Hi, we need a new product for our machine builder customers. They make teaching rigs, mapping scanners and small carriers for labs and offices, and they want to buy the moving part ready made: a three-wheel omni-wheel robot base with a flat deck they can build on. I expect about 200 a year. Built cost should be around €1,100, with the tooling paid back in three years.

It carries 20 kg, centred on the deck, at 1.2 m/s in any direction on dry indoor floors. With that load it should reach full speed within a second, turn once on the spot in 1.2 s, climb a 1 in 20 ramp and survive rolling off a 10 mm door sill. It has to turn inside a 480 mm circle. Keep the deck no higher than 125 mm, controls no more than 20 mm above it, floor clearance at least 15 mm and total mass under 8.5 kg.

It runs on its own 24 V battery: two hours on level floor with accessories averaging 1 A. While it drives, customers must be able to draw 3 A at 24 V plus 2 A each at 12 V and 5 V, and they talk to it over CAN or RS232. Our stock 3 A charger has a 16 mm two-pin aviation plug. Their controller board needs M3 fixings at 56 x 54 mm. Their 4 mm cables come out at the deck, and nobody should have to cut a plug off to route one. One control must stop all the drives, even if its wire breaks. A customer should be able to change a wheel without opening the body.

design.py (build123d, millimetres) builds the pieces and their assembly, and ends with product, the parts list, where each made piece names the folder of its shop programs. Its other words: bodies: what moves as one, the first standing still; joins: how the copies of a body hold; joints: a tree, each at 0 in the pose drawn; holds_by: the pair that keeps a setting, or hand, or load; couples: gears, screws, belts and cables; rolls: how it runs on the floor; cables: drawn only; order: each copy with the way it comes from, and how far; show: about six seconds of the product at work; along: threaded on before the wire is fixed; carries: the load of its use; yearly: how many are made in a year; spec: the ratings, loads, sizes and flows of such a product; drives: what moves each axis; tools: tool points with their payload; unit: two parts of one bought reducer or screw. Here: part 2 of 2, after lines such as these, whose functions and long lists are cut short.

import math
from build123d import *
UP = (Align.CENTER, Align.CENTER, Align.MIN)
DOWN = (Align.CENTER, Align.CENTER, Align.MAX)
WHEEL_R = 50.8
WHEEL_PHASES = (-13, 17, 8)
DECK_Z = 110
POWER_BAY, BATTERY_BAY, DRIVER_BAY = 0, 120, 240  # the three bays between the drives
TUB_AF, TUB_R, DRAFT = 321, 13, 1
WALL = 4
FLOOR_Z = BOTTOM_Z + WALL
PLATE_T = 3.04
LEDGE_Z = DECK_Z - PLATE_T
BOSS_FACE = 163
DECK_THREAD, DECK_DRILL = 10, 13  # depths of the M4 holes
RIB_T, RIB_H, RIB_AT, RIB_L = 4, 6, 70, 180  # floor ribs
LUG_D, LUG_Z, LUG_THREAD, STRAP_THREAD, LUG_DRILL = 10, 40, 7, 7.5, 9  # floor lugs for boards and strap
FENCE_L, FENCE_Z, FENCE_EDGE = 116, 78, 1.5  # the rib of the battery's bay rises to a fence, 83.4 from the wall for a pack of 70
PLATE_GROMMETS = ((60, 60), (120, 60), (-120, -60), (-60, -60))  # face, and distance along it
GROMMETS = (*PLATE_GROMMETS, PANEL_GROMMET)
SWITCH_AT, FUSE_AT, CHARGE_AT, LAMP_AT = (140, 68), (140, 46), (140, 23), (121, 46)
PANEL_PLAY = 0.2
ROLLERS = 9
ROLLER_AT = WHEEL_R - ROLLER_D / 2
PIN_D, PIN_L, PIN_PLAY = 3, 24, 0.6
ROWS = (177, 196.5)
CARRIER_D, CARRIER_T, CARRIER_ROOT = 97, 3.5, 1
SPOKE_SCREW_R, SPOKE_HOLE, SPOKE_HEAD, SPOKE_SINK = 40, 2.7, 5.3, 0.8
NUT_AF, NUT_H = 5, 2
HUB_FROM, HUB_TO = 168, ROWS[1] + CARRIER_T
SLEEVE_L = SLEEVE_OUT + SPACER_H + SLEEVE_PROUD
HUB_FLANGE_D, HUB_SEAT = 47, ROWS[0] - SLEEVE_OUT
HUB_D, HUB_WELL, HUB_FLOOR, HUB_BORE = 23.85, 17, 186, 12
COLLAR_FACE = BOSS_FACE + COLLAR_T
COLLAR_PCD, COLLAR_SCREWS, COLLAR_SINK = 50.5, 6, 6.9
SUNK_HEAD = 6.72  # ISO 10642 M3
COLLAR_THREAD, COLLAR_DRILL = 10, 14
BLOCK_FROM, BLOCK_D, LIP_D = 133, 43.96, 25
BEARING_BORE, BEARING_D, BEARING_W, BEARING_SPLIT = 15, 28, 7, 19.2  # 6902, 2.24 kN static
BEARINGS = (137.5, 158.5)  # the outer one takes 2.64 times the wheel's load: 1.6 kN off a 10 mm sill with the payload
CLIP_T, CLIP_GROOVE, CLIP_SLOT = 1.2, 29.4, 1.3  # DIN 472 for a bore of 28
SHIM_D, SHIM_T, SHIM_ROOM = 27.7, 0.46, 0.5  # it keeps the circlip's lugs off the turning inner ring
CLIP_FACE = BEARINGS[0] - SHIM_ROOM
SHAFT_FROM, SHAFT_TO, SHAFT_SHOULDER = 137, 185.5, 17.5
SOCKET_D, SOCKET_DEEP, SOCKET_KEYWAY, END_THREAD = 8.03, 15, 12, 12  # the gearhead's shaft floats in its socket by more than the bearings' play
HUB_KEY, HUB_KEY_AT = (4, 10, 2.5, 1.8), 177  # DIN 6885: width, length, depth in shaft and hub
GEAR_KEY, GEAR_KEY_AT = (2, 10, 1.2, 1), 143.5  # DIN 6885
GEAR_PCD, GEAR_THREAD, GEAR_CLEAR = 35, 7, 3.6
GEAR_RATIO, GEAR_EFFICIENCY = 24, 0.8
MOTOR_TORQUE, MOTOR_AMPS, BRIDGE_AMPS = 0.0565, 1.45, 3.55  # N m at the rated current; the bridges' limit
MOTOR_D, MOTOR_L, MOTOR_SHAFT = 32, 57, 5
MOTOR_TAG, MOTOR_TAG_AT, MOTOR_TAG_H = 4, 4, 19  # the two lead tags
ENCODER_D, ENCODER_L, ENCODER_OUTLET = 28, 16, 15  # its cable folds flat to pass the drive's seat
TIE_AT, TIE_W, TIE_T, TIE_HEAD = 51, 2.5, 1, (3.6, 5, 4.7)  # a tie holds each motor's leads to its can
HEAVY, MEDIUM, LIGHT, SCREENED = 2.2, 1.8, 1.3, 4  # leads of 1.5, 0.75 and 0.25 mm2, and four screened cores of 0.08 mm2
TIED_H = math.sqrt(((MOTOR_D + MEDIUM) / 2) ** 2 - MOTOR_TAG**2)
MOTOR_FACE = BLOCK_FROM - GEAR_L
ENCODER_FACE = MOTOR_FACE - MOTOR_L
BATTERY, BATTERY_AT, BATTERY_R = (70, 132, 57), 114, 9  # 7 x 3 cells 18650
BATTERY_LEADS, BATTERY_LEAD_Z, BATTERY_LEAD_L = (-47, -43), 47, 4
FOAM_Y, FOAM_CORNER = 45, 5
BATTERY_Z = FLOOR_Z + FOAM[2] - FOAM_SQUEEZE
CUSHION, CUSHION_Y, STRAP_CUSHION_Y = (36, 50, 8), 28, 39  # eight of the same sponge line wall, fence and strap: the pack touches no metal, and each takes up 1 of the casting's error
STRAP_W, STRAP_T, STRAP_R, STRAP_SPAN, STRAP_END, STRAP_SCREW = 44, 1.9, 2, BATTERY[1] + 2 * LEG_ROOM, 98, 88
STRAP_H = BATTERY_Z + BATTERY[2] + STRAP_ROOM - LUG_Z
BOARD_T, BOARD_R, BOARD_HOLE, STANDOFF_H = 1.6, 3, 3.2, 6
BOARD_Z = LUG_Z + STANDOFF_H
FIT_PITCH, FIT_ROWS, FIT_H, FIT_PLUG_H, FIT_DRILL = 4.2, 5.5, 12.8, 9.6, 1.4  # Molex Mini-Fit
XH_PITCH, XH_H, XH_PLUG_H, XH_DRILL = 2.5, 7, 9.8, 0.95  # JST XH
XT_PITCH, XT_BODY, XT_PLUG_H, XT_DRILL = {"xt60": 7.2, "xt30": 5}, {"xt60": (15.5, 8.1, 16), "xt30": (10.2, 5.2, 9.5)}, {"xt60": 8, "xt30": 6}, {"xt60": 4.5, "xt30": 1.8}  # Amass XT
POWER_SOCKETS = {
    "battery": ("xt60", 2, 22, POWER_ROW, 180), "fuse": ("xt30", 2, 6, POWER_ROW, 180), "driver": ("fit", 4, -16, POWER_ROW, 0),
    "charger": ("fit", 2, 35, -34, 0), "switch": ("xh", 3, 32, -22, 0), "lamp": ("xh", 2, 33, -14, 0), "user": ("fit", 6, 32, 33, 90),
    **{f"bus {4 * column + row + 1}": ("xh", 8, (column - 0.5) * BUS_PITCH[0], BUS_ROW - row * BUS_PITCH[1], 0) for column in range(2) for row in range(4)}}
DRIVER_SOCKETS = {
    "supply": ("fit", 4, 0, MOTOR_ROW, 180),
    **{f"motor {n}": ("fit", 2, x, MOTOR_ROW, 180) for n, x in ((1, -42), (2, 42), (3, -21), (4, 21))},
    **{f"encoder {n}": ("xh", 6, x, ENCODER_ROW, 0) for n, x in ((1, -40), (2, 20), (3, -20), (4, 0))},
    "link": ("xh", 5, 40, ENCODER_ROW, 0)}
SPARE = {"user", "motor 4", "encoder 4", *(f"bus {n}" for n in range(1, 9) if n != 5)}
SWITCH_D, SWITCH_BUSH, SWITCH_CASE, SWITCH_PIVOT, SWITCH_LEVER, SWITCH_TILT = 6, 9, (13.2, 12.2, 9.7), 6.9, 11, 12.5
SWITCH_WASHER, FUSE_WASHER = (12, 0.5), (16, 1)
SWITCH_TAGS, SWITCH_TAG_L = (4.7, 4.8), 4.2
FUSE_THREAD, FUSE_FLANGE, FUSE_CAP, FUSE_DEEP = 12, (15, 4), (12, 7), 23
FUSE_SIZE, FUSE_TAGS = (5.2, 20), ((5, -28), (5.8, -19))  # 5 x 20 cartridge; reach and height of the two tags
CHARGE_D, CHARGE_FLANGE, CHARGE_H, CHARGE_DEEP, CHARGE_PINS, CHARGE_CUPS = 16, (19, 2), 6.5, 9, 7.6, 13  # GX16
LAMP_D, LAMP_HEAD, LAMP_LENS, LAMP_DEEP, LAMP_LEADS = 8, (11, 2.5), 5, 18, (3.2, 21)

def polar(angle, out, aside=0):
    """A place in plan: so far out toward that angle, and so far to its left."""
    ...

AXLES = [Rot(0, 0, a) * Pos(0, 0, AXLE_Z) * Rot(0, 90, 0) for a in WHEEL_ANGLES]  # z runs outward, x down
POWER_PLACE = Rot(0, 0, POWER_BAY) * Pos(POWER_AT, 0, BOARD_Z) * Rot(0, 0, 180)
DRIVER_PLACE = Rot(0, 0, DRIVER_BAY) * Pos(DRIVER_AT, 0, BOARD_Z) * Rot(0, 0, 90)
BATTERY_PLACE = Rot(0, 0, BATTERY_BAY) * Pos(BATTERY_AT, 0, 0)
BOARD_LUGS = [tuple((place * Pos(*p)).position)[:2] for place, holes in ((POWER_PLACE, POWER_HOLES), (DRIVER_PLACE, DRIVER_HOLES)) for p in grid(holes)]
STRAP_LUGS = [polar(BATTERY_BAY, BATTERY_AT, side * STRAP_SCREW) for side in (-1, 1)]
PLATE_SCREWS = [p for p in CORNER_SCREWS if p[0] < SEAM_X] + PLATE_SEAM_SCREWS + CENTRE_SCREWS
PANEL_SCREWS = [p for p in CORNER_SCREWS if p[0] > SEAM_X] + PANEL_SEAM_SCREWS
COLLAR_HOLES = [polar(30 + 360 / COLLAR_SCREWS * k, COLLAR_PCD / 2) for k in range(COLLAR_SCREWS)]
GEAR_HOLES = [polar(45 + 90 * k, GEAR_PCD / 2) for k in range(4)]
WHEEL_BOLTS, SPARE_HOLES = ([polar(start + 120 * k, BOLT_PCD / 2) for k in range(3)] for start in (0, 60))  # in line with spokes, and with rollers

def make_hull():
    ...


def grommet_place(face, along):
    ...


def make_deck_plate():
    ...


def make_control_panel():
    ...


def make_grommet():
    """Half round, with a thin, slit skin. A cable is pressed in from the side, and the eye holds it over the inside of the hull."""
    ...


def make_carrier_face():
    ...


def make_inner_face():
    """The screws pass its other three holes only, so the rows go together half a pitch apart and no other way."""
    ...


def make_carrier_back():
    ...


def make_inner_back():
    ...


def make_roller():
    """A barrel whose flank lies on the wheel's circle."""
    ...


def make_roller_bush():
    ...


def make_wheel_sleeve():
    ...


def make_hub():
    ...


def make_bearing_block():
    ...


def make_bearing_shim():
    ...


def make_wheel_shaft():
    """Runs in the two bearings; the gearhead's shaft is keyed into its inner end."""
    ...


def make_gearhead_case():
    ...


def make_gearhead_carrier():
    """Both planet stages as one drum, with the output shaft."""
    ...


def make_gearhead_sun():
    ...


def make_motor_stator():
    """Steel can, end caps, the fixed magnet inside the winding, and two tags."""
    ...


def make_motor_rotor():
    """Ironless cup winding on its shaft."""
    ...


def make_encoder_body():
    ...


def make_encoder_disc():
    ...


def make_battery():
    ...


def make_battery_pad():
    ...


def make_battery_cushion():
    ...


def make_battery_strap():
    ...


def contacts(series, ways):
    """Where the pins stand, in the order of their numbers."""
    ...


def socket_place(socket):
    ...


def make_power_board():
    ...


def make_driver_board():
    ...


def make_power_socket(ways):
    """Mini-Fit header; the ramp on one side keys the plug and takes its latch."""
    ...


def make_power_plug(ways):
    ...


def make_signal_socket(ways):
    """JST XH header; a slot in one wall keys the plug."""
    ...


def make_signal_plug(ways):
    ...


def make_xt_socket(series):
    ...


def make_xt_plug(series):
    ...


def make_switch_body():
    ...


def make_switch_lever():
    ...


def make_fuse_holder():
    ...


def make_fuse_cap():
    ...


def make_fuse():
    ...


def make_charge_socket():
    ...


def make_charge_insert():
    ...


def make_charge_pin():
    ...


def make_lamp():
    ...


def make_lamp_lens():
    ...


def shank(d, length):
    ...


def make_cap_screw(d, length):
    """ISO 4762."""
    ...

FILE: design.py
def make_pan_screw(d, length):
    """ISO 7045."""
    head, high = {2.5: (5, 2.1), 3: (5.6, 2.4)}[d]
    with BuildPart() as screw:
        Cylinder(head / 2, high, align=UP)
        fillet(screw.edges().group_by(Axis.Z)[-1], 0.55 * high)
        add(shank(d, length))
        with BuildSketch(Plane.XY.offset(high)):
            Rectangle(0.52 * head, 0.6)
            Rectangle(0.6, 0.52 * head)
        extrude(amount=-0.6 * high, mode=Mode.SUBTRACT)
    return screw.part


def make_sunk_screw(length):
    """ISO 10642 M3."""
    with BuildPart() as screw:
        Cone(1.5, SUNK_HEAD / 2, SUNK_HEAD / 2 - 1.5, align=DOWN)
        add(shank(3, length))
        with BuildSketch():
            RegularPolygon(1, 6, major_radius=False)
        extrude(amount=-1.3, mode=Mode.SUBTRACT)
    return screw.part


def make_nut(d, across, high):
    with BuildPart() as nut:
        with BuildSketch():
            RegularPolygon(across / 2, 6, major_radius=False)
            Circle(d / 2, mode=Mode.SUBTRACT)
        extrude(amount=high)
    return nut.part


def make_ring(bore, outside, high):
    with BuildPart() as ring:
        Cylinder(outside / 2, high, align=UP)
        Hole(bore / 2)
    return ring.part


def make_bearing_ring(outer):
    """One ring of a 6902; the outer one carries the seals."""
    with BuildPart() as ring:
        add(make_ring(BEARING_SPLIT + 0.1, BEARING_D, BEARING_W) if outer else make_ring(BEARING_BORE, BEARING_SPLIT, BEARING_W))
        chamfer(ring.edges().filter_by(GeomType.CIRCLE).group_by(SortBy.RADIUS)[-1 if outer else 0], 0.3)
    return ring.part


def make_roller_pin():
    with BuildPart() as pin:
        Cylinder(PIN_D / 2, PIN_L, align=UP)
        chamfer(pin.edges().filter_by(GeomType.CIRCLE), 0.3)
    return pin.part


def make_key(width, length):
    with BuildPart() as key:
        with BuildSketch():
            SlotOverall(length, width)
        extrude(amount=width)
        chamfer(key.faces().filter_by(Plane.XY).edges(), 0.2)
    return key.part


def make_circlip():
    with BuildPart() as clip:
        with BuildSketch():
            Circle(CLIP_GROOVE / 2)
            with Locations((0, -0.6)):
                Circle(CLIP_GROOVE / 2 - 2.3, mode=Mode.SUBTRACT)
            with Locations((-4.8, -11.3), (4.8, -11.3)):
                Circle(2.3)
                Circle(1, mode=Mode.SUBTRACT)
            Rectangle(5.4, CLIP_GROOVE, align=(Align.CENTER, Align.MAX), mode=Mode.SUBTRACT)
        extrude(amount=CLIP_T)
    return clip.part


def make_cable_tie():
    """Drawn tight round a motor and its two leads, with the tail cut off."""
    with BuildPart() as tie:
        with BuildSketch():
            r, lean = MOTOR_D / 2, math.degrees(math.atan2(MOTOR_TAG, TIED_H))
            spread = math.degrees(math.acos((MOTOR_D - MEDIUM) / (MOTOR_D + MEDIUM)))
            touch, leave = polar(180 - lean - spread, r), Vector(-TIED_H, MOTOR_TAG) + polar(180 - lean - spread, MEDIUM / 2)
            with BuildLine():
                ThreePointArc((r, 0), polar(90, r), touch)
                Line(touch, leave)
                RadiusArc(leave, (-TIED_H - MEDIUM / 2, MOTOR_TAG), -MEDIUM / 2)
                Line((-TIED_H - MEDIUM / 2, MOTOR_TAG), (-TIED_H - MEDIUM / 2, 0))
                mirror(about=Plane.XZ)
            inside = make_face()
            offset(amount=TIE_T)
            add(inside, mode=Mode.SUBTRACT)
        extrude(amount=TIE_W / 2, both=True)
        with Locations(Rot(0, 0, 125) * Pos(MOTOR_D / 2, 0, 0)):
            Box(*TIE_HEAD, align=(Align.MIN, Align.CENTER, Align.CENTER))
    return tie.part


def make_standoff():
    with BuildPart() as standoff:
        Cylinder(3.25, STANDOFF_H, align=UP)
        chamfer(standoff.edges().filter_by(GeomType.CIRCLE), 0.44)
        with BuildSketch():
            RegularPolygon(2.75, 6, major_radius=False, rotation=30)
        extrude(amount=STANDOFF_H, mode=Mode.INTERSECT)
        with Locations((0, 0, STANDOFF_H)):
            Cylinder(3 / 2, 4.5, align=DOWN, mode=Mode.SUBTRACT)
        Cylinder(1.175, 0.75, align=DOWN)  # undercut
        with Locations((0, 0, -0.75)):
            Cylinder(3 / 2, 5.25, align=DOWN)
        chamfer(standoff.edges().group_by(Axis.Z)[0], 0.3)
    return standoff.part


# ================================================================ places of the copies
FLIP = Rot(180, 0, 0)
WHEELS = [axle * Rot(0, 0, phase) for axle, phase in zip(AXLES, WHEEL_PHASES)]
ROW_PLACES = [place for wheel in WHEELS for place in (wheel * Pos(0, 0, ROWS[0]) * Rot(0, 0, 60) * FLIP, wheel * Pos(0, 0, ROWS[1]))]
ROLLER_PLACES = [row * Rot(0, 0, 360 / ROLLERS * (k + 0.5)) * Pos(ROLLER_AT, 0, 0) * Rot(90, 0, 0) for row in ROW_PLACES for k in range(ROLLERS)]
SPOKE_PLACES = [row * Rot(0, 0, 360 / ROLLERS * k) * Pos(SPOKE_SCREW_R, 0, 0) for row in ROW_PLACES for k in range(ROLLERS)]
FENCE_SIDE = Rot(0, 0, BATTERY_BAY) * Pos(RIB_AT + RIB_T / 2, 0, FENCE_Z) * Rot(0, 90 - DRAFT, 0)  # z points at the pack, x down the drafted face
WALL_SIDE = Rot(0, 0, BATTERY_BAY) * Pos(TUB_AF / 2 - WALL, 0, LEDGE_Z) * Rot(0, 0, 180) * Rot(0, 90 - DRAFT, 0) * Pos(LEDGE_Z - FENCE_Z, 0)
HULL_CUSHIONS = [face * Pos(FENCE_EDGE + CUSHION[0] / 2, side * CUSHION_Y) for face in (FENCE_SIDE, WALL_SIDE) for side in (-1, 1)]
# These overhang the strap's edges; the upper two lie near its legs, so that it hardly bows
STRAP_CUSHIONS = [BATTERY_PLACE * place * Rot(0, 0, 90) for side in (-1, 1) for place in (
    Pos(0, side * STRAP_CUSHION_Y, LUG_Z + STRAP_H) * FLIP, Pos(0, side * STRAP_SPAN / 2, BATTERY_Z + BATTERY[2] / 2) * Rot(side * 90, 0, 0))]
SOCKETS = {name: (s[0], s[1], place * socket_place(s)) for place, sockets in ((POWER_PLACE, POWER_SOCKETS), (DRIVER_PLACE, DRIVER_SOCKETS)) for name, s in sockets.items()}
WASHER_T, END_WASHER_T = 0.8, 2
FUSE_PLACE = Pos(*FUSE_AT, DECK_Z + FUSE_WASHER[1])
SUNK_AT = COLLAR_FACE - (COLLAR_SINK - SUNK_HEAD) / 2


def sockets_of(series, ways, plugged=False):
    return [name for name, s in SOCKETS.items() if s[:2] == (series, ways) and not (plugged and name in SPARE)]


def connectors(piece, series, ways, plugged=False):
    return [SOCKETS[name][2] * piece for name in sockets_of(series, ways, plugged)]


def along(frames, distance, piece):
    return [frame * Pos(0, 0, distance) * piece for frame in frames]


def on_panel(at, z=0):
    return Pos(*at, DECK_Z + z)


if __name__ == "__main__":
    grommet, roller, bush, pin = make_grommet(), make_roller(), make_roller_bush(), make_roller_pin()
    face, back, spoke_screw, spoke_nut = make_carrier_face(), make_carrier_back(), make_pan_screw(2.5, 8), make_nut(2.5, NUT_AF, NUT_H)
    inner_face, inner_back, sleeve, pad, cushion = make_inner_face(), make_inner_back(), make_wheel_sleeve(), make_battery_pad(), make_battery_cushion()
    deck_screw, deck_washer, wheel_screw, gear_screw = make_cap_screw(4, 12), make_ring(4.3, 9, WASHER_T), make_cap_screw(5, 30), make_sunk_screw(40)
    inner_ring, outer_ring = make_bearing_ring(False), make_bearing_ring(True)
    hub_key, gear_key, collar_screw = make_key(*HUB_KEY[:2]), make_key(*GEAR_KEY[:2]), make_sunk_screw(12)
    standoff, board_screw, strap_screw, charge_pin = make_standoff(), make_pan_screw(3, 5), make_cap_screw(4, 8), make_charge_pin()
    assembly = Compound(children=[
        Pos() * make_hull(),  # Hull-1
        Pos(0, 0, LEDGE_Z) * make_deck_plate(),  # Deck plate-1
        Pos(0, 0, LEDGE_Z) * make_control_panel(),  # Control panel-1
        *[Pos(0, 0, LEDGE_Z) * grommet_place(*where) * grommet for where in GROMMETS],  # Grommet
        *[on_panel(p) * deck_washer for p in PLATE_SCREWS + PANEL_SCREWS],  # Deck washer
        *[on_panel(p, WASHER_T) * deck_screw for p in PLATE_SCREWS + PANEL_SCREWS],  # Deck screw
        *[row * inner_face for row in ROW_PLACES[::2]],  # Inner face
        *[row * face for row in ROW_PLACES[1::2]],  # Carrier face
        *[row * FLIP * inner_back for row in ROW_PLACES[::2]],  # Inner back
        *[row * FLIP * back for row in ROW_PLACES[1::2]],  # Carrier back
        *[place * roller for place in ROLLER_PLACES],  # Roller
        *[place * bush for place in ROLLER_PLACES],  # Roller bush
        *along(ROLLER_PLACES, -PIN_L / 2, pin),  # Roller pin
        *along(SPOKE_PLACES, CARRIER_T - SPOKE_SINK, spoke_screw),  # Spoke screw
        *along(SPOKE_PLACES, -CARRIER_T, spoke_nut),  # Spoke nut
        *along(WHEELS, HUB_FROM, make_hub()),  # Hub
        *[wheel * Pos(*p, HUB_SEAT + row * SLEEVE_L) * sleeve for wheel in WHEELS for row in (0, 1) for p in WHEEL_BOLTS],  # Wheel sleeve
        *[wheel * Pos(*p, HUB_SEAT + 2 * SLEEVE_L) * wheel_screw for wheel in WHEELS for p in WHEEL_BOLTS],  # Wheel screw
        *along(WHEELS, HUB_FLOOR, make_ring(5.3, 15, END_WASHER_T)),  # End washer
        *along(WHEELS, HUB_FLOOR + END_WASHER_T, make_cap_screw(5, 12)),  # End screw
        *[wheel * Pos(HUB_BORE / 2 - HUB_KEY[2], 0, HUB_KEY_AT) * Rot(0, 90, 0) * hub_key for wheel in WHEELS],  # Hub key
        *along(WHEELS, SHAFT_FROM, make_wheel_shaft()),  # Wheel shaft
        *[wheel * Pos(0, 0, at) * inner_ring for wheel in WHEELS for at in BEARINGS],  # Bearing inner ring
        *[axle * Pos(0, 0, at) * outer_ring for axle in AXLES for at in BEARINGS],  # Bearing outer ring
        *along(AXLES, BEARINGS[0] - SHIM_T, make_bearing_shim()),  # Bearing shim
        *along(AXLES, CLIP_FACE - CLIP_T, make_circlip()),  # Circlip
        *along(AXLES, BLOCK_FROM, make_bearing_block()),  # Bearing block
        *[axle * Pos(*p, SUNK_AT) * collar_screw for axle in AXLES for p in COLLAR_HOLES],  # Collar screw
        *[axle * Pos(*p, SUNK_AT) * gear_screw for axle in AXLES for p in GEAR_HOLES],  # Gearhead screw
        *[wheel * Pos(SOCKET_D / 2 - GEAR_KEY[2], 0, GEAR_KEY_AT) * Rot(0, 90, 0) * gear_key for wheel in WHEELS],  # Gearhead key
        *along(AXLES, BLOCK_FROM, make_gearhead_case()),  # Gearhead case
        *along(WHEELS, BLOCK_FROM, make_gearhead_carrier()),  # Gearhead carrier
        *along(AXLES, MOTOR_FACE, make_gearhead_sun()),  # Gearhead sun
        *along(AXLES, MOTOR_FACE, make_motor_stator()),  # Motor stator
        *along(AXLES, MOTOR_FACE, make_motor_rotor()),  # Motor rotor
        *along(AXLES, ENCODER_FACE, make_encoder_body()),  # Encoder body
        *along(AXLES, ENCODER_FACE, make_encoder_disc()),  # Encoder disc
        *along(AXLES, TIE_AT, make_cable_tie()),  # Cable tie
        *[BATTERY_PLACE * Pos(0, side * FOAM_Y, FLOOR_Z) * pad for side in (-1, 1)],  # Battery pad
        *[place * cushion for place in HULL_CUSHIONS + STRAP_CUSHIONS],  # Battery cushion
        BATTERY_PLACE * Pos(0, 0, BATTERY_Z) * make_battery(),  # Battery-1
        BATTERY_PLACE * Pos(0, 0, LUG_Z) * make_battery_strap(),  # Battery strap-1
        *[Pos(*p, LUG_Z + STRAP_T) * strap_screw for p in STRAP_LUGS],  # Strap screw
        *[Pos(*p, LUG_Z) * standoff for p in BOARD_LUGS],  # Standoff
        POWER_PLACE * make_power_board(),  # Power board-1
        DRIVER_PLACE * make_driver_board(),  # Driver board-1
        *[Pos(*p, BOARD_Z + BOARD_T) * board_screw for p in BOARD_LUGS],  # Board screw
        *connectors(make_power_socket(2), "fit", 2),  # Power socket
        *connectors(make_power_socket(4), "fit", 4),  # Supply socket
        *connectors(make_power_socket(6), "fit", 6),  # User socket
        *connectors(make_xt_socket("xt60"), "xt60", 2),  # Battery socket
        *connectors(make_xt_socket("xt30"), "xt30", 2),  # Fuse lead socket
        *connectors(make_signal_socket(3), "xh", 3),  # Switch lead socket
        *connectors(make_signal_socket(2), "xh", 2),  # Lamp lead socket
        *connectors(make_signal_socket(8), "xh", 8),  # Bus socket
        *connectors(make_signal_socket(6), "xh", 6),  # Encoder socket
        *connectors(make_signal_socket(5), "xh", 5),  # Link socket
        *connectors(make_power_plug(2), "fit", 2, True),  # Power plug
        *connectors(make_power_plug(4), "fit", 4, True),  # Supply plug
        *connectors(make_xt_plug("xt60"), "xt60", 2, True),  # Battery plug
        *connectors(make_xt_plug("xt30"), "xt30", 2, True),  # Fuse lead plug
        *connectors(make_signal_plug(3), "xh", 3, True),  # Switch lead plug
        *connectors(make_signal_plug(2), "xh", 2, True),  # Lamp lead plug
        *connectors(make_signal_plug(8), "xh", 8, True),  # Bus plug
        *connectors(make_signal_plug(6), "xh", 6, True),  # Encoder plug
        *connectors(make_signal_plug(5), "xh", 5, True),  # Link plug
        on_panel(SWITCH_AT, -PLATE_T) * make_switch_body(),  # Main switch-1
        on_panel(SWITCH_AT, SWITCH_PIVOT - PLATE_T) * Rot(0, -SWITCH_TILT, 0) * make_switch_lever(),  # Switch lever-1
        on_panel(SWITCH_AT) * make_ring(SWITCH_D + PANEL_PLAY, *SWITCH_WASHER),  # Switch washer-1
        on_panel(SWITCH_AT, SWITCH_WASHER[1]) * make_nut(SWITCH_D, 8, 2),  # Switch nut-1
        on_panel(FUSE_AT) * make_ring(FUSE_THREAD + PANEL_PLAY, *FUSE_WASHER),  # Fuse holder washer-1
        FUSE_PLACE * make_fuse_holder(),  # Fuse holder-1
        on_panel(FUSE_AT, -PLATE_T - 3) * make_nut(FUSE_THREAD, 15, 3),  # Fuse holder nut-1
        FUSE_PLACE * Pos(0, 0, -FUSE_SIZE[1]) * make_fuse(),  # Fuse-1
        FUSE_PLACE * Pos(0, 0, FUSE_FLANGE[1]) * make_fuse_cap(),  # Fuse cap-1
        on_panel(CHARGE_AT) * make_charge_socket(),  # Charge socket-1
        on_panel(CHARGE_AT) * make_charge_insert(),  # Charge insert-1
        *[on_panel(CHARGE_AT) * Pos(0, side * CHARGE_PINS / 2) * charge_pin for side in (-1, 1)],  # Charge pin
        on_panel(CHARGE_AT, -PLATE_T - 2) * make_nut(CHARGE_D, 18, 2),  # Charge socket nut-1
        on_panel(LAMP_AT) * make_lamp(),  # Lamp-1
        on_panel(LAMP_AT) * make_lamp_lens(),  # Lamp lens-1
        on_panel(LAMP_AT, -PLATE_T - 2) * make_nut(LAMP_D, 10, 2),  # Lamp nut-1
    ])


# ================================================================ harness
def spot(place, x=0, y=0, z=0):
    return tuple((place * Pos(x, y, z)).position)


def way(place, x=0, y=0, z=1):
    return [round(v, 5) for v in Vector(spot(place, x, y, z)) - place.position]


def pole(socket, pin=None):
    """Where a lead enters a plug: at one contact, or in the middle."""
    series, ways, place = SOCKETS[socket]
    top = XH_PLUG_H if series == "xh" else FIT_H + FIT_PLUG_H if series == "fit" else XT_BODY[series][2] + XT_PLUG_H[series]
    return spot(place, *(contacts(series, ways)[pin - 1] if pin else (0, -0.5)), top)


def lead(d, colour, start, level, turns, end, leaves=None):
    """A lead that leaves its terminal, runs at one level past the turns, and drops into its plug; its bends are 3.3 diameters round."""
    first = [start, leaves] if leaves else [start]
    rise = [(*first[-1][:2], level)] if abs(first[-1][2] - level) > d else []
    corners = [Vector(p) for p in (*first, *rise, *[(*p, level) for p in turns], (*end[:2], level), end)]
    ways = [(b - a).normalized() for a, b in zip(corners, corners[1:])]
    through = [(corners[0], ways[0])]
    for corner, before, after in zip(corners[1:], ways, ways[1:]):
        cut = 3.3 * d * math.tan(math.radians(before.get_angle(after)) / 2)
        through += [(corner - before * cut, before), (corner + after * cut, after)]
    through.append((corners[-1], ways[-1]))
    return {"d": d, "finish": f"{colour} plastic", "through": [["hull", [round(v, 2) for v in p], [round(v, 4) for v in w]] for p, w in through]}


def motor_lead(n, side, level, turns):
    """From its tag along the can and under the tie, then up and over to the driver: on every motor the red lead to pin 1, the black to pin 2."""
    tag, free = (spot(AXLES[n - 1], -TIED_H, side * MOTOR_TAG, at) for at in (ENCODER_FACE + MOTOR_TAG_AT + 1, TIE_AT + 9))
    return lead(MEDIUM, "red" if side > 0 else "black", tag, level, turns, pole(f"motor {n}", 1 if side > 0 else 2), free)


def encoder_outlet(n):
    return spot(AXLES[n - 1], -ENCODER_OUTLET, 0, ENCODER_FACE - ENCODER_L / 2)


def battery_lead(k, out=0):
    return spot(BATTERY_PLACE, -BATTERY[0] / 2 - BATTERY_LEAD_L - out, BATTERY_LEADS[k], BATTERY_Z + BATTERY_LEAD_Z)


def switch_tag(x, side):
    return spot(on_panel(SWITCH_AT), x * SWITCH_TAGS[0], side * SWITCH_TAGS[1] / 2, -PLATE_T - SWITCH_CASE[2] - SWITCH_TAG_L)


def fuse_tag(k, out=0):
    return spot(FUSE_PLACE, 0, FUSE_TAGS[k][0] + out, FUSE_TAGS[k][1])


CABLES = [
    lead(HEAVY, "red", battery_lead(0), battery_lead(0)[2], [(52, 58)], pole("battery", 2), battery_lead(0, 10)),
    lead(HEAVY, "black", battery_lead(1), battery_lead(1)[2], [(48, 54)], pole("battery", 1), battery_lead(1, 10)),
    lead(HEAVY, "red", fuse_tag(0), fuse_tag(0)[2], [(100, 61)], pole("fuse", 2), fuse_tag(0, 10)),
    lead(HEAVY, "red", fuse_tag(1), fuse_tag(1)[2], [(94, 60)], pole("fuse", 1), fuse_tag(1, 8)),
    lead(LIGHT, "black", switch_tag(0, 1), 77, [(86, 68), (78, 30)], pole("switch", 3)),
    lead(LIGHT, "blue", switch_tag(-1, 1), 79, [(84, 70), (76, 32)], pole("switch", 1)),  # these two tags close when the lever is thrown outward
    lead(MEDIUM, "red", spot(on_panel(CHARGE_AT), 0, -CHARGE_PINS / 2, -CHARGE_CUPS), 87, [], pole("charger", 1)),
    lead(MEDIUM, "black", spot(on_panel(CHARGE_AT), 0, CHARGE_PINS / 2, -CHARGE_CUPS), 87, [], pole("charger", 2)),
    lead(LIGHT, "red", spot(on_panel(LAMP_AT), 0, -LAMP_LEADS[0] / 2, -LAMP_LEADS[1]), 84, [(80, 14)], pole("lamp", 1)),
    lead(LIGHT, "black", spot(on_panel(LAMP_AT), 0, LAMP_LEADS[0] / 2, -LAMP_LEADS[1]), 84, [(69, 21)], pole("lamp", 2)),
    lead(MEDIUM, "red", pole("driver", 1), 77, [(104, -20), (77, -43), (14, -45), (-30, -84)], pole("supply", 2)),
    lead(MEDIUM, "red", pole("driver", 2), 77, [(101, -18), (75, -40), (12, -42), (-27, -79)], pole("supply", 1)),
    lead(MEDIUM, "black", pole("driver", 3), 81, [(104, -20), (77, -43), (14, -45), (-27, -79)], pole("supply", 4)),
    lead(MEDIUM, "black", pole("driver", 4), 81, [(101, -18), (75, -40), (12, -42), (-24, -73.5)], pole("supply", 3)),
    motor_lead(1, 1, 83, []), motor_lead(1, -1, 80, [(-70, -6)]),
    motor_lead(2, 1, 88, []), motor_lead(2, -1, 85, []),
    motor_lead(3, 1, 83, [(-2, 38)]), motor_lead(3, -1, 80, [(0, 36)]),
    lead(SCREENED, "grey", encoder_outlet(1), 90, [], pole("encoder 1")),
    lead(SCREENED, "grey", encoder_outlet(2), 94, [], pole("encoder 2")),
    lead(SCREENED, "grey", encoder_outlet(3), 95, [(-20, 14)], pole("encoder 3")),
    lead(SCREENED, "grey", pole("bus 5"), 88, [], pole("link")),
]


# ================================================================ product
def named(piece, first, last=None):
    return [f"{piece}-{n}" for n in range(first, (last or first) + 1)]


def share(piece, n, each=1):
    """The copies of a piece that belong to the nth wheel or row."""
    return named(piece, (n - 1) * each + 1, n * each)


def put(copies, direction=None, travel=15):
    return {"put": copies, **({"from": direction, "travel": travel} if direction else {})}


def thread(male, d, pitch, start, end):
    return {"male": male, "d": d, "pitch": pitch, "from": list(start), "to": list(end)}


def tapped(d, pitch, places, z, depth):
    return [thread(False, d, pitch, (*p, z), (*p, z - depth)) for p in places]


def made(folder, material, finish, **more):
    return {"folder": folder, "material": material, "finish": finish, **more}


def bought(name, material, finish, grams, **more):
    return {"bought": name, "material": material, "finish": finish, "grams": grams, **more}


def connector(kind, series, ways):
    name, rating, colour, grams = SERIES[series]
    return bought(f"{name} {kind}, {ways} ways, {rating}", "PA6", f"{colour} plastic", ways * grams)


def half(r, which):
    """The face or the back of the rth row; the odd rows lie next to the hull."""
    return f"{'Inner' if r % 2 else 'Carrier'} {which}-{(r + 1) // 2}"

def row_steps(r):
    out, into = way(ROW_PLACES[r - 1]), way(ROW_PLACES[r - 1], z=-1)
    numbers = range((r - 1) * ROLLERS + 1, r * ROLLERS + 1)
    # The rubber is moulded on its bush and the back round its sleeves, not pushed on
    rollers = [{"group": f"roller {n}", "steps": [put([f"Roller bush-{n}"]), *[put([f"{piece}-{n}"], way(ROLLER_PLACES[n - 1]), PIN_L) for piece in ("Roller", "Roller pin")]]} for n in numbers]
    return {"group": f"row {r}", "steps": [
        put([half(r, "back")]), put(share("Wheel sleeve", r, 3), out), *rollers, put([f"@roller {n}" for n in numbers], out), put([half(r, "face")], out),
        put(share("Spoke nut", r, ROLLERS), into), put(share("Spoke screw", r, ROLLERS), out)]}


def drive_steps(n):
    out, into, side = way(AXLES[n - 1]), way(AXLES[n - 1], z=-1), way(WHEELS[n - 1], 1, 0, 0)
    bearing = [[f"Bearing inner ring-{k}", f"Bearing outer ring-{k}"] for k in (2 * n - 1, 2 * n)]
    return [
        {"group": f"drive {n}", "steps": [
            put([f"Bearing block-{n}"]),
            {"group": f"shaft {n}", "steps": [put([f"Wheel shaft-{n}"]), put(bearing[0], into), put(bearing[1], out, 30), put([f"Hub key-{n}"], side)]},
            put([f"@shaft {n}"], into, 60), put([f"Bearing shim-{n}"], into), put([f"Circlip-{n}"], into),
            {"group": f"gearmotor {n}", "steps": [put([f"{part}-{n}" for part in GEARMOTOR_PARTS]), put([f"Gearhead key-{n}"], side),
                                                  {"put": [f"Cable tie-{n}"], "in_place": "tied"}]},
            put([f"@gearmotor {n}"], into, 25), put(share("Gearhead screw", n, 4), out, 45)]},
        put([f"@drive {n}"], out, 150), put(share("Collar screw", n, COLLAR_SCREWS), out),
        {"group": f"wheel {n}", "steps": [
            put([f"Hub-{n}"]), row_steps(2 * n - 1), put([f"@row {2 * n - 1}"], out, 40),
            row_steps(2 * n), put([f"@row {2 * n}"], out, 25), put(share("Wheel screw", n, 3), out, 35)]},
        put([f"@wheel {n}"], out, 25), put([f"End washer-{n}"], out, 20), put([f"End screw-{n}"], out, 30)]


def connector_copies(kind, plugged=False):
    """For each socket's name, the copy of that kind: socket or plug."""
    return {name: f"{piece} {kind}-{k + 1}" for piece, shape in CONNECTORS.items() for k, name in enumerate(sockets_of(*shape, plugged))}


def board_steps(piece, sockets, n):
    return [{"group": piece, "steps": [put([f"{piece}-1"]), put([SOCKET_COPY[name] for name in sockets], ABOVE)]},
            put([f"@{piece}"], ABOVE, 70), put(share("Board screw", n, 4), ABOVE)]


ABOVE, BELOW = [0, 0, 1], [0, 0, -1]
DRIVES = (1, 2, 3)
ALL_ROLLERS = range(1, len(ROLLER_PLACES) + 1)
PER_WHEEL = 2 * ROLLERS
CONNECTORS = {"Power": ("fit", 2), "Supply": ("fit", 4), "User": ("fit", 6), "Battery": ("xt60", 2), "Fuse lead": ("xt30", 2),
              "Switch lead": ("xh", 3), "Lamp lead": ("xh", 2), "Bus": ("xh", 8), "Encoder": ("xh", 6), "Link": ("xh", 5)}
SERIES = {"fit": ("Molex Mini-Fit Plus HCS", "13 A", "white", 0.6), "xh": ("JST XH", "3 A", "white", 0.15),  # name, rating, colour, grams a way
          "xt60": ("Amass XT60", "30 A", "yellow", 1.8), "xt30": ("Amass XT30", "15 A, 30 A for a minute", "yellow", 0.5)}
SOCKET_COPY, PLUG_COPY = connector_copies("socket"), connector_copies("plug", True)
ON_HULL, ON_STRAP = share("Battery cushion", 1, 4), share("Battery cushion", 2, 4)
PANEL_PLUGS = ("fuse", "switch", "lamp", "charger")
GEARMOTOR_PARTS = ("Gearhead case", "Gearhead carrier", "Gearhead sun", "Motor stator", "Motor rotor", "Encoder body", "Encoder disc")
GEARMOTOR = "coreless DC servo motor 24 V 30 W 1.45 A, planetary gearbox 24:1, encoder 500 lines"
SWITCH = "miniature toggle switch, keyed M6 x 0.75 bush with a loose nut, DPDT on-on, 3 A 250 V"
FUSE_HOLDER = "panel fuse holder 5 x 20, 16 A 250 V"
CHARGE_SOCKET = "GX aviation connector, 16 mm front-flange panel socket, 2 pins, 125 V, 7 A"
LAMP = "panel indicator lamp 8 mm, LED, 24 V DC, green"
WHEEL_SPEED = math.degrees(1200 / WHEEL_R)  # 1.2 m/s at the rim
WHEEL_TORQUE = MOTOR_TORQUE * GEAR_RATIO * GEAR_EFFICIENCY
RATED, PEAK = (math.floor(100 * WHEEL_TORQUE * amps / MOTOR_AMPS) / 100 for amps in (MOTOR_AMPS, BRIDGE_AMPS))
TRACK = sum(ROWS) / 2
HULL_THREADS = [
    *tapped(4, 0.7, PLATE_SCREWS + PANEL_SCREWS, LEDGE_Z, DECK_THREAD), *tapped(3, 0.5, BOARD_LUGS, LUG_Z, LUG_THREAD), *tapped(4, 0.7, STRAP_LUGS, LUG_Z, STRAP_THREAD),
    *[thread(False, 3, 0.5, spot(axle, *p, BOSS_FACE), spot(axle, *p, BOSS_FACE - COLLAR_THREAD)) for axle in AXLES for p in COLLAR_HOLES]]

product = {
    "name": "Three-wheel omni-wheel robot base",
    "yearly": 200,
    "pieces": {
        "Hull": made("hull", "aluminium A356", "#c8161e paint", threads=HULL_THREADS),
        "Deck plate": made("deck_plate", "aluminium 5052-H32", "anodised aluminium"),
        "Control panel": made("control_panel", "aluminium 5052-H32", "anodised aluminium"),
        "Grommet": made("grommet", "rubber EPDM", "black rubber"),
        "Carrier face": made("carrier_face", "PA6-GF30", "#a2a9ab plastic"),
        "Inner face": made("inner_face", "PA6-GF30", "#a2a9ab plastic"),
        "Inner back": made("inner_back", "PA6-GF30", "#a2a9ab plastic"),
        "Carrier back": made("carrier_back", "PA6-GF30", "#a2a9ab plastic"),
        "Roller": made("roller", "rubber NR", "black rubber"),
        "Roller bush": made("roller_bush", "brass C360", "brass"),
        "Wheel sleeve": made("wheel_sleeve", "brass C360", "brass"),
        "Hub": made("hub", "aluminium 6061-T6", "aluminium"),
        "Wheel shaft": made("wheel_shaft", "steel C45", "blackened steel"),
        "Bearing block": made("bearing_block", "aluminium 6061-T6", "aluminium"),
        "Bearing shim": made("bearing_shim", "stainless steel 304", "stainless steel"),
        "Battery pad": made("battery_pad", "foam", "black foam"),
        "Battery cushion": made("battery_cushion", "foam", "black foam"),
        "Battery strap": made("battery_strap", "aluminium 5052-H32", "aluminium"),
        "Power board": made("power_board", "FR4", "green"),
        "Driver board": made("driver_board", "FR4", "green"),
        "Deck screw": {"bought": "ISO4762 M4x12", "finish": "stainless steel"},
        "Deck washer": {"bought": "ISO7089 M4", "finish": "stainless steel"},
        "Roller pin": {"bought": "ISO2338 3x24"},
        "Spoke screw": {"bought": "ISO7045 M2.5x8", "finish": "zinc steel"},
        "Spoke nut": {"bought": "ISO4032 M2.5", "finish": "zinc steel"},
        "Wheel screw": {"bought": "ISO4762 M5x30", "finish": "blackened steel"},
        "End screw": {"bought": "ISO4762 M5x12", "finish": "stainless steel"},
        "End washer": bought("thick washer DIN 7349 M5, 15 x 2, 200 HV, zinc steel", "steel", "zinc steel", 2.4),
        "Hub key": bought("parallel key DIN6885 A 4 x 4 x 10, steel C45", "steel C45", "bright steel", 1.15),
        "Gearhead key": bought("parallel key DIN6885 A 2 x 2 x 10, steel C45", "steel C45", "bright steel", 0.3),
        "Bearing inner ring": {"bought": "BEARING 6902"},
        "Bearing outer ring": {"bought": "BEARING 6902"},
        "Circlip": bought("bore circlip DIN 472 28 x 1.2, groove 29.4 x 1.3", "spring steel", "blackened spring steel", 1.8),
        "Collar screw": {"bought": "ISO10642 M3x12"},
        "Gearhead screw": {"bought": "ISO10642 M3x40"},
        "Gearhead case": bought(GEARMOTOR, "steel", "blackened steel", 130, threads=tapped(3, 0.5, GEAR_HOLES, 0, GEAR_THREAD)),
        "Gearhead carrier": bought(GEARMOTOR, "steel", "steel", 75),
        "Gearhead sun": bought(GEARMOTOR, "steel", "steel", 3),
        "Motor stator": bought(GEARMOTOR, "steel", "zinc steel", 195),
        "Motor rotor": bought(GEARMOTOR, "copper", "copper", 45),
        "Encoder body": bought(GEARMOTOR, "PC", "black plastic", 12),
        "Encoder disc": bought(GEARMOTOR, "aluminium", "aluminium", 2),
        "Battery": bought("lithium-ion battery pack 7S3P 18650, 24 V 7.8 Ah, with protection board and thermistor", "cells in a PVC sleeve", "#1565d8 plastic", 1050),
        "Cable tie": bought("cable tie 2.5 x 160, nylon, 80 N", "pa66", "black plastic", 0.45, flexible=True),
        "Strap screw": {"bought": "ISO4762 M4x8", "finish": "stainless steel"},  # the deck's key turns it from above
        "Standoff": bought("male-female hexagon standoff M3 x 6 + 6, 5.5 across flats, brass", "brass", "brass", 1.4,
                           threads=[thread(True, 3, 0.5, (0, 0, 0), (0, 0, -6)), *tapped(3, 0.5, [(0, 0)], STANDOFF_H, 4.5)]),
        "Board screw": {"bought": "ISO7045 M3x5"},
        **{f"{piece} {kind}": connector(kind, *shape) for piece, shape in CONNECTORS.items() for kind in ("socket", "plug") if sockets_of(*shape, kind == "plug")},
        "Main switch": bought(SWITCH, "brass", "nickel", 4.4, threads=[thread(True, SWITCH_D, 0.75, (0, 0, 0.5), (0, 0, SWITCH_BUSH))]),
        "Switch lever": bought(SWITCH, "brass", "chrome", 0.9),
        "Switch washer": bought("panel washer for a toggle switch M6, 12 x 0.5", "brass", "nickel", 0.35),
        "Switch nut": bought("panel nut M6 x 0.75, 8 across flats", "brass", "nickel", 0.5, threads=tapped(SWITCH_D, 0.75, [(0, 0)], 2, 2)),
        "Fuse holder": bought(FUSE_HOLDER, "bakelite", "black plastic", 4, threads=[thread(True, FUSE_THREAD, 1, (0, 0, 0), (0, 0, -11)), *tapped(9, 1, [(0, 0)], FUSE_FLANGE[1], 7)]),
        "Fuse holder washer": bought("panel washer for a fuse holder M12, 16 x 1", "PA6", "#e8e2cc plastic", 0.1),
        "Fuse cap": bought("screw cap for a fuse holder 5 x 20", "bakelite", "black plastic", 1.8, threads=[thread(True, 9, 1, (0, 0, 0), (0, 0, -FUSE_FLANGE[1]))]),
        "Fuse holder nut": bought("panel nut M12 x 1, 15 across flats", "PA6", "black plastic", 0.4, threads=tapped(FUSE_THREAD, 1, [(0, 0)], 3, 3)),
        "Fuse": bought("glass fuse 5 x 20, slow, 10 A 250 V", "glass", "clear", 0.9),
        "Charge socket": bought(CHARGE_SOCKET, "zinc", "nickel", 8, threads=[thread(True, CHARGE_D, 1, (0, 0, 0), (0, 0, -CHARGE_DEEP))]),
        "Charge insert": bought(CHARGE_SOCKET, "bakelite", "black plastic", 1.5),
        "Charge pin": bought(CHARGE_SOCKET, "brass", "brass", 0.45),
        "Charge socket nut": bought("panel nut M16 x 1, 18 across flats", "brass", "nickel", 1.4, threads=tapped(CHARGE_D, 1, [(0, 0)], 2, 2)),
        "Lamp": bought(LAMP, "brass", "chrome", 4.5, threads=[thread(True, LAMP_D, 0.75, (0, 0, 0), (0, 0, -16))]),
        "Lamp lens": bought(LAMP, "PC", "#1f8a3c plastic", 0.1),
        "Lamp nut": bought("panel nut M8 x 0.75, 10 across flats", "brass", "nickel", 0.6, threads=tapped(LAMP_D, 0.75, [(0, 0)], 2, 2)),
    },
    "bodies": {
        "hull": ["Hull-1"],
        **{f"wheel {n}": [c for piece, each in (
            ("Wheel shaft", 1), ("Gearhead carrier", 1), ("Gearhead key", 1), ("Bearing inner ring", 2), ("Hub key", 1), ("Hub", 1), ("End washer", 1), ("End screw", 1),
            ("Inner face", 1), ("Carrier face", 1), ("Inner back", 1), ("Carrier back", 1), ("Wheel sleeve", 6), ("Wheel screw", 3),
            ("Roller pin", PER_WHEEL), ("Spoke screw", PER_WHEEL), ("Spoke nut", PER_WHEEL))
            for c in share(piece, n, each)] for n in DRIVES},
        **{f"rotor {n}": [f"Motor rotor-{n}", f"Gearhead sun-{n}", f"Encoder disc-{n}"] for n in DRIVES},
        **{f"roller {n}": [f"Roller bush-{n}", f"Roller-{n}"] for n in ALL_ROLLERS},
        "switch lever": ["Switch lever-1"],
    },
    "joins": [
        *[[f"Roller-{n}", f"Roller bush-{n}", "overmould"] for n in ALL_ROLLERS],
        *[[half(r, "back"), sleeve, "overmould"] for r in range(1, len(ROW_PLACES) + 1) for sleeve in share("Wheel sleeve", r, 3)],
        *[[ring, f"Wheel shaft-{n}", "press"] for n in DRIVES for ring in share("Bearing inner ring", n, 2)],
        *[[f"Circlip-{n}", f"Bearing block-{n}", "snap"] for n in DRIVES],
        *[[f"Cable tie-{n}", f"Motor stator-{n}", "tie"] for n in DRIVES],
        *[[pad, "Hull-1", "glue"] for pad in named("Battery pad", 1, 2) + ON_HULL],
        *[[cushion, "Battery strap-1", "glue"] for cushion in ON_STRAP],
        ["Lamp lens-1", "Lamp-1", "press"],
        ["Charge socket-1", "Charge insert-1", "crimp"],
        *[[pin, "Charge insert-1", "press"] for pin in named("Charge pin", 1, 2)],
        *[[copy, "Power board-1" if name in POWER_SOCKETS else "Driver board-1", "solder"] for name, copy in SOCKET_COPY.items()],
        *[[copy, SOCKET_COPY[name], "snap" if SOCKETS[name][0] == "fit" else "press"] for name, copy in PLUG_COPY.items()],
    ],
    "joints": [
        *[{"name": f"wheel {n}", "type": "hinge", "on": "hull", "moves": f"wheel {n}", "at": spot(axle, z=TRACK), "axis": way(axle)} for n, axle in zip(DRIVES, AXLES)],
        *[{"name": f"rotor {n}", "type": "hinge", "on": "hull", "moves": f"rotor {n}", "at": spot(axle, z=MOTOR_FACE), "axis": way(axle)} for n, axle in zip(DRIVES, AXLES)],
        *[{"name": f"roller {n}", "type": "hinge", "on": f"wheel {(n - 1) // PER_WHEEL + 1}", "moves": f"roller {n}", "at": spot(place), "axis": way(place)}
          for n, place in zip(ALL_ROLLERS, ROLLER_PLACES)],
        {"name": "main switch", "type": "hinge", "on": "hull", "moves": "switch lever", "at": spot(on_panel(SWITCH_AT, SWITCH_PIVOT - PLATE_T)), "axis": [0, 1, 0],
         "range": [0, 2 * SWITCH_TILT], "holds_by": ["Switch lever-1", "Main switch-1"]},
    ],
    "couples": [{"follows": f"rotor {n}", "drive": f"wheel {n}", "ratio": GEAR_RATIO, "between": [f"Gearhead sun-{n}", f"Gearhead carrier-{n}"], "unit": True} for n in DRIVES],
    "drives": [{"joint": f"wheel {n}", "by": [f"Motor stator-{n}", f"Motor rotor-{n}"], "rated": RATED, "peak": PEAK, "speed": round(WHEEL_SPEED), "brake": False} for n in DRIVES],
    "tools": [{"on": "Deck plate-1", "at": [0, 0, DECK_Z], "payload_kg": 20}],
    "carries": [{"on": ["Deck plate-1"], "newtons": 196}],
    # Along y wheel 1 rolls straight; the other two are driven at half its speed, and slide along their axles on their rollers.
    "rolls": {"along": [0, 1, 0], "wheels": [[f"wheel {n}", *share("Roller", n, PER_WHEEL)] for n in DRIVES]},
    # Battery rail: the pack, 24 V (22.4 to 29.2), through the slow 10 A fuse. The charger's 3 A join behind the fuse through a diode, so the open socket's pins are dead.
    # 24 V rail: through a pair of soft-start transistors (2 A of inrush) and a 16 A relay in series; lamp, user socket (5 A, behind a 7 A fuse), bus (1 A fuse), converters, and the driver by four leads of 0.75 mm2.
    # The outlets share what the 10 A fuse leaves: 5.4 A with all three motors at their rating, 8 A and more in level travel. The motors may take their peak for two seconds; the fuse holds 21 A for longer than that.
    # The main switch is the stop: it carries the relay's coil (20 mA) and the gates. Open, or with a lead broken, it opens both breaks, and either cuts all drives.
    # 12 V and 5 V rails: two step-down converters on the power board, 2.5 A each, at the user socket, where each rail has a ground pin of its own.
    # Bus: 24 V, 12 V and 5 V through a 1 A fuse each, so that the one ground pin of a bus socket returns 3 A at most.
    # Driver's own 5 V (0.5 A) and 3.3 V (0.2 A): a step-down converter and a regulator on the driver board; encoders, controller and transceivers.
    # Motors 1 to 3: 6 A bridges 1 to 3 of the driver, limited to 3.55 A, each by a red and a black lead; the fourth channel is spare. No brakes, no fan.
    # The controller reads each motor's current, and holds it to the rated 1.45 A after two seconds at the peak. Over 31.5 V a chopper burns the braking energy in a resistor.
    # Encoders 1 to 3: the driver's counter inputs, each by a screened cable. CAN and RS232 reach the driver from bus socket 5 by a fourth.
    "cables": CABLES,
    "order": [
        put(["Hull-1"]),
        *[step for n in DRIVES for step in drive_steps(n)],
        put(named("Standoff", 1, len(BOARD_LUGS)), ABOVE, 80),
        *board_steps("Power board", POWER_SOCKETS, 1), *board_steps("Driver board", DRIVER_SOCKETS, 2),
        put([copy for name, copy in PLUG_COPY.items() if name not in (*PANEL_PLUGS, "battery")], ABOVE, 70),
        put(named("Battery pad", 1, 2), ABOVE, 80), *[put([cushion], way(place), 20) for cushion, place in zip(ON_HULL, HULL_CUSHIONS)], put(["Battery-1"], ABOVE, 80),
        {"group": "strap", "steps": [put(["Battery strap-1"]), *[put([cushion], way(place)) for cushion, place in zip(ON_STRAP, STRAP_CUSHIONS)]]},
        put(["@strap"], ABOVE, 75), put(named("Strap screw", 1, 2), ABOVE, 80),
        {"group": "panel", "steps": [
            put(["Control panel-1"]), put(["Grommet-5"], [1, 0, 0], 20),
            {"put": ["Main switch-1", "Switch lever-1"], "path": [[0, 0, -9.5], [2, 0, -12]]},
            *[{"put": [copy], "path": [[0, 0, 6.5], [-2.5, 0, 12]]} for copy in ("Switch washer-1", "Switch nut-1")],
            put(["Fuse holder washer-1"], ABOVE), put(["Fuse holder-1"], ABOVE, 35), put(["Fuse holder nut-1"], BELOW, 30),
            put(["Charge socket-1", "Charge insert-1", *named("Charge pin", 1, 2)], ABOVE), put(["Charge socket nut-1"], BELOW),
            put(["Lamp-1", "Lamp lens-1"], ABOVE, 25), put(["Lamp nut-1"], BELOW, 25)]},
        put(["@panel"], ABOVE, 35),
        put(named("Deck washer", len(PLATE_SCREWS) + 1, len(PLATE_SCREWS + PANEL_SCREWS)), ABOVE),
        put(named("Deck screw", len(PLATE_SCREWS) + 1, len(PLATE_SCREWS + PANEL_SCREWS)), ABOVE),
        put([PLUG_COPY[name] for name in PANEL_PLUGS], ABOVE, 70), put([PLUG_COPY["battery"]], ABOVE, 70),
        put(["Fuse-1"], ABOVE, 30), put(["Fuse cap-1"], ABOVE),
        {"group": "deck", "steps": [put(["Deck plate-1"]), *[put([f"Grommet-{k + 1}"], [*polar(face, 1), 0], 20) for k, (face, _) in enumerate(PLATE_GROMMETS)]]},
        put(["@deck"], ABOVE, 25), put(named("Deck washer", 1, len(PLATE_SCREWS)), ABOVE), put(named("Deck screw", 1, len(PLATE_SCREWS)), ABOVE),
    ],
    "show": [
        {"move": {"main switch": 2 * SWITCH_TILT}, "seconds": 0.5},
        {"move": {"roll": 400}, "seconds": 1.7},
        {"move": {"roll": -250}, "seconds": 2.2},
        {"move": {"roll": 0}, "seconds": 1.2},
        {"move": {"main switch": 0}, "seconds": 0.4},
    ],
    "spec": {"size": [369, 400.5, None], "grams": 7100, "volts": 24, "watts": 90,  # 110 high to the deck; the panel's parts stand above it
             "loads": [{"joint": f"wheel {n}", "newton_metres": PEAK} for n in DRIVES]},
}
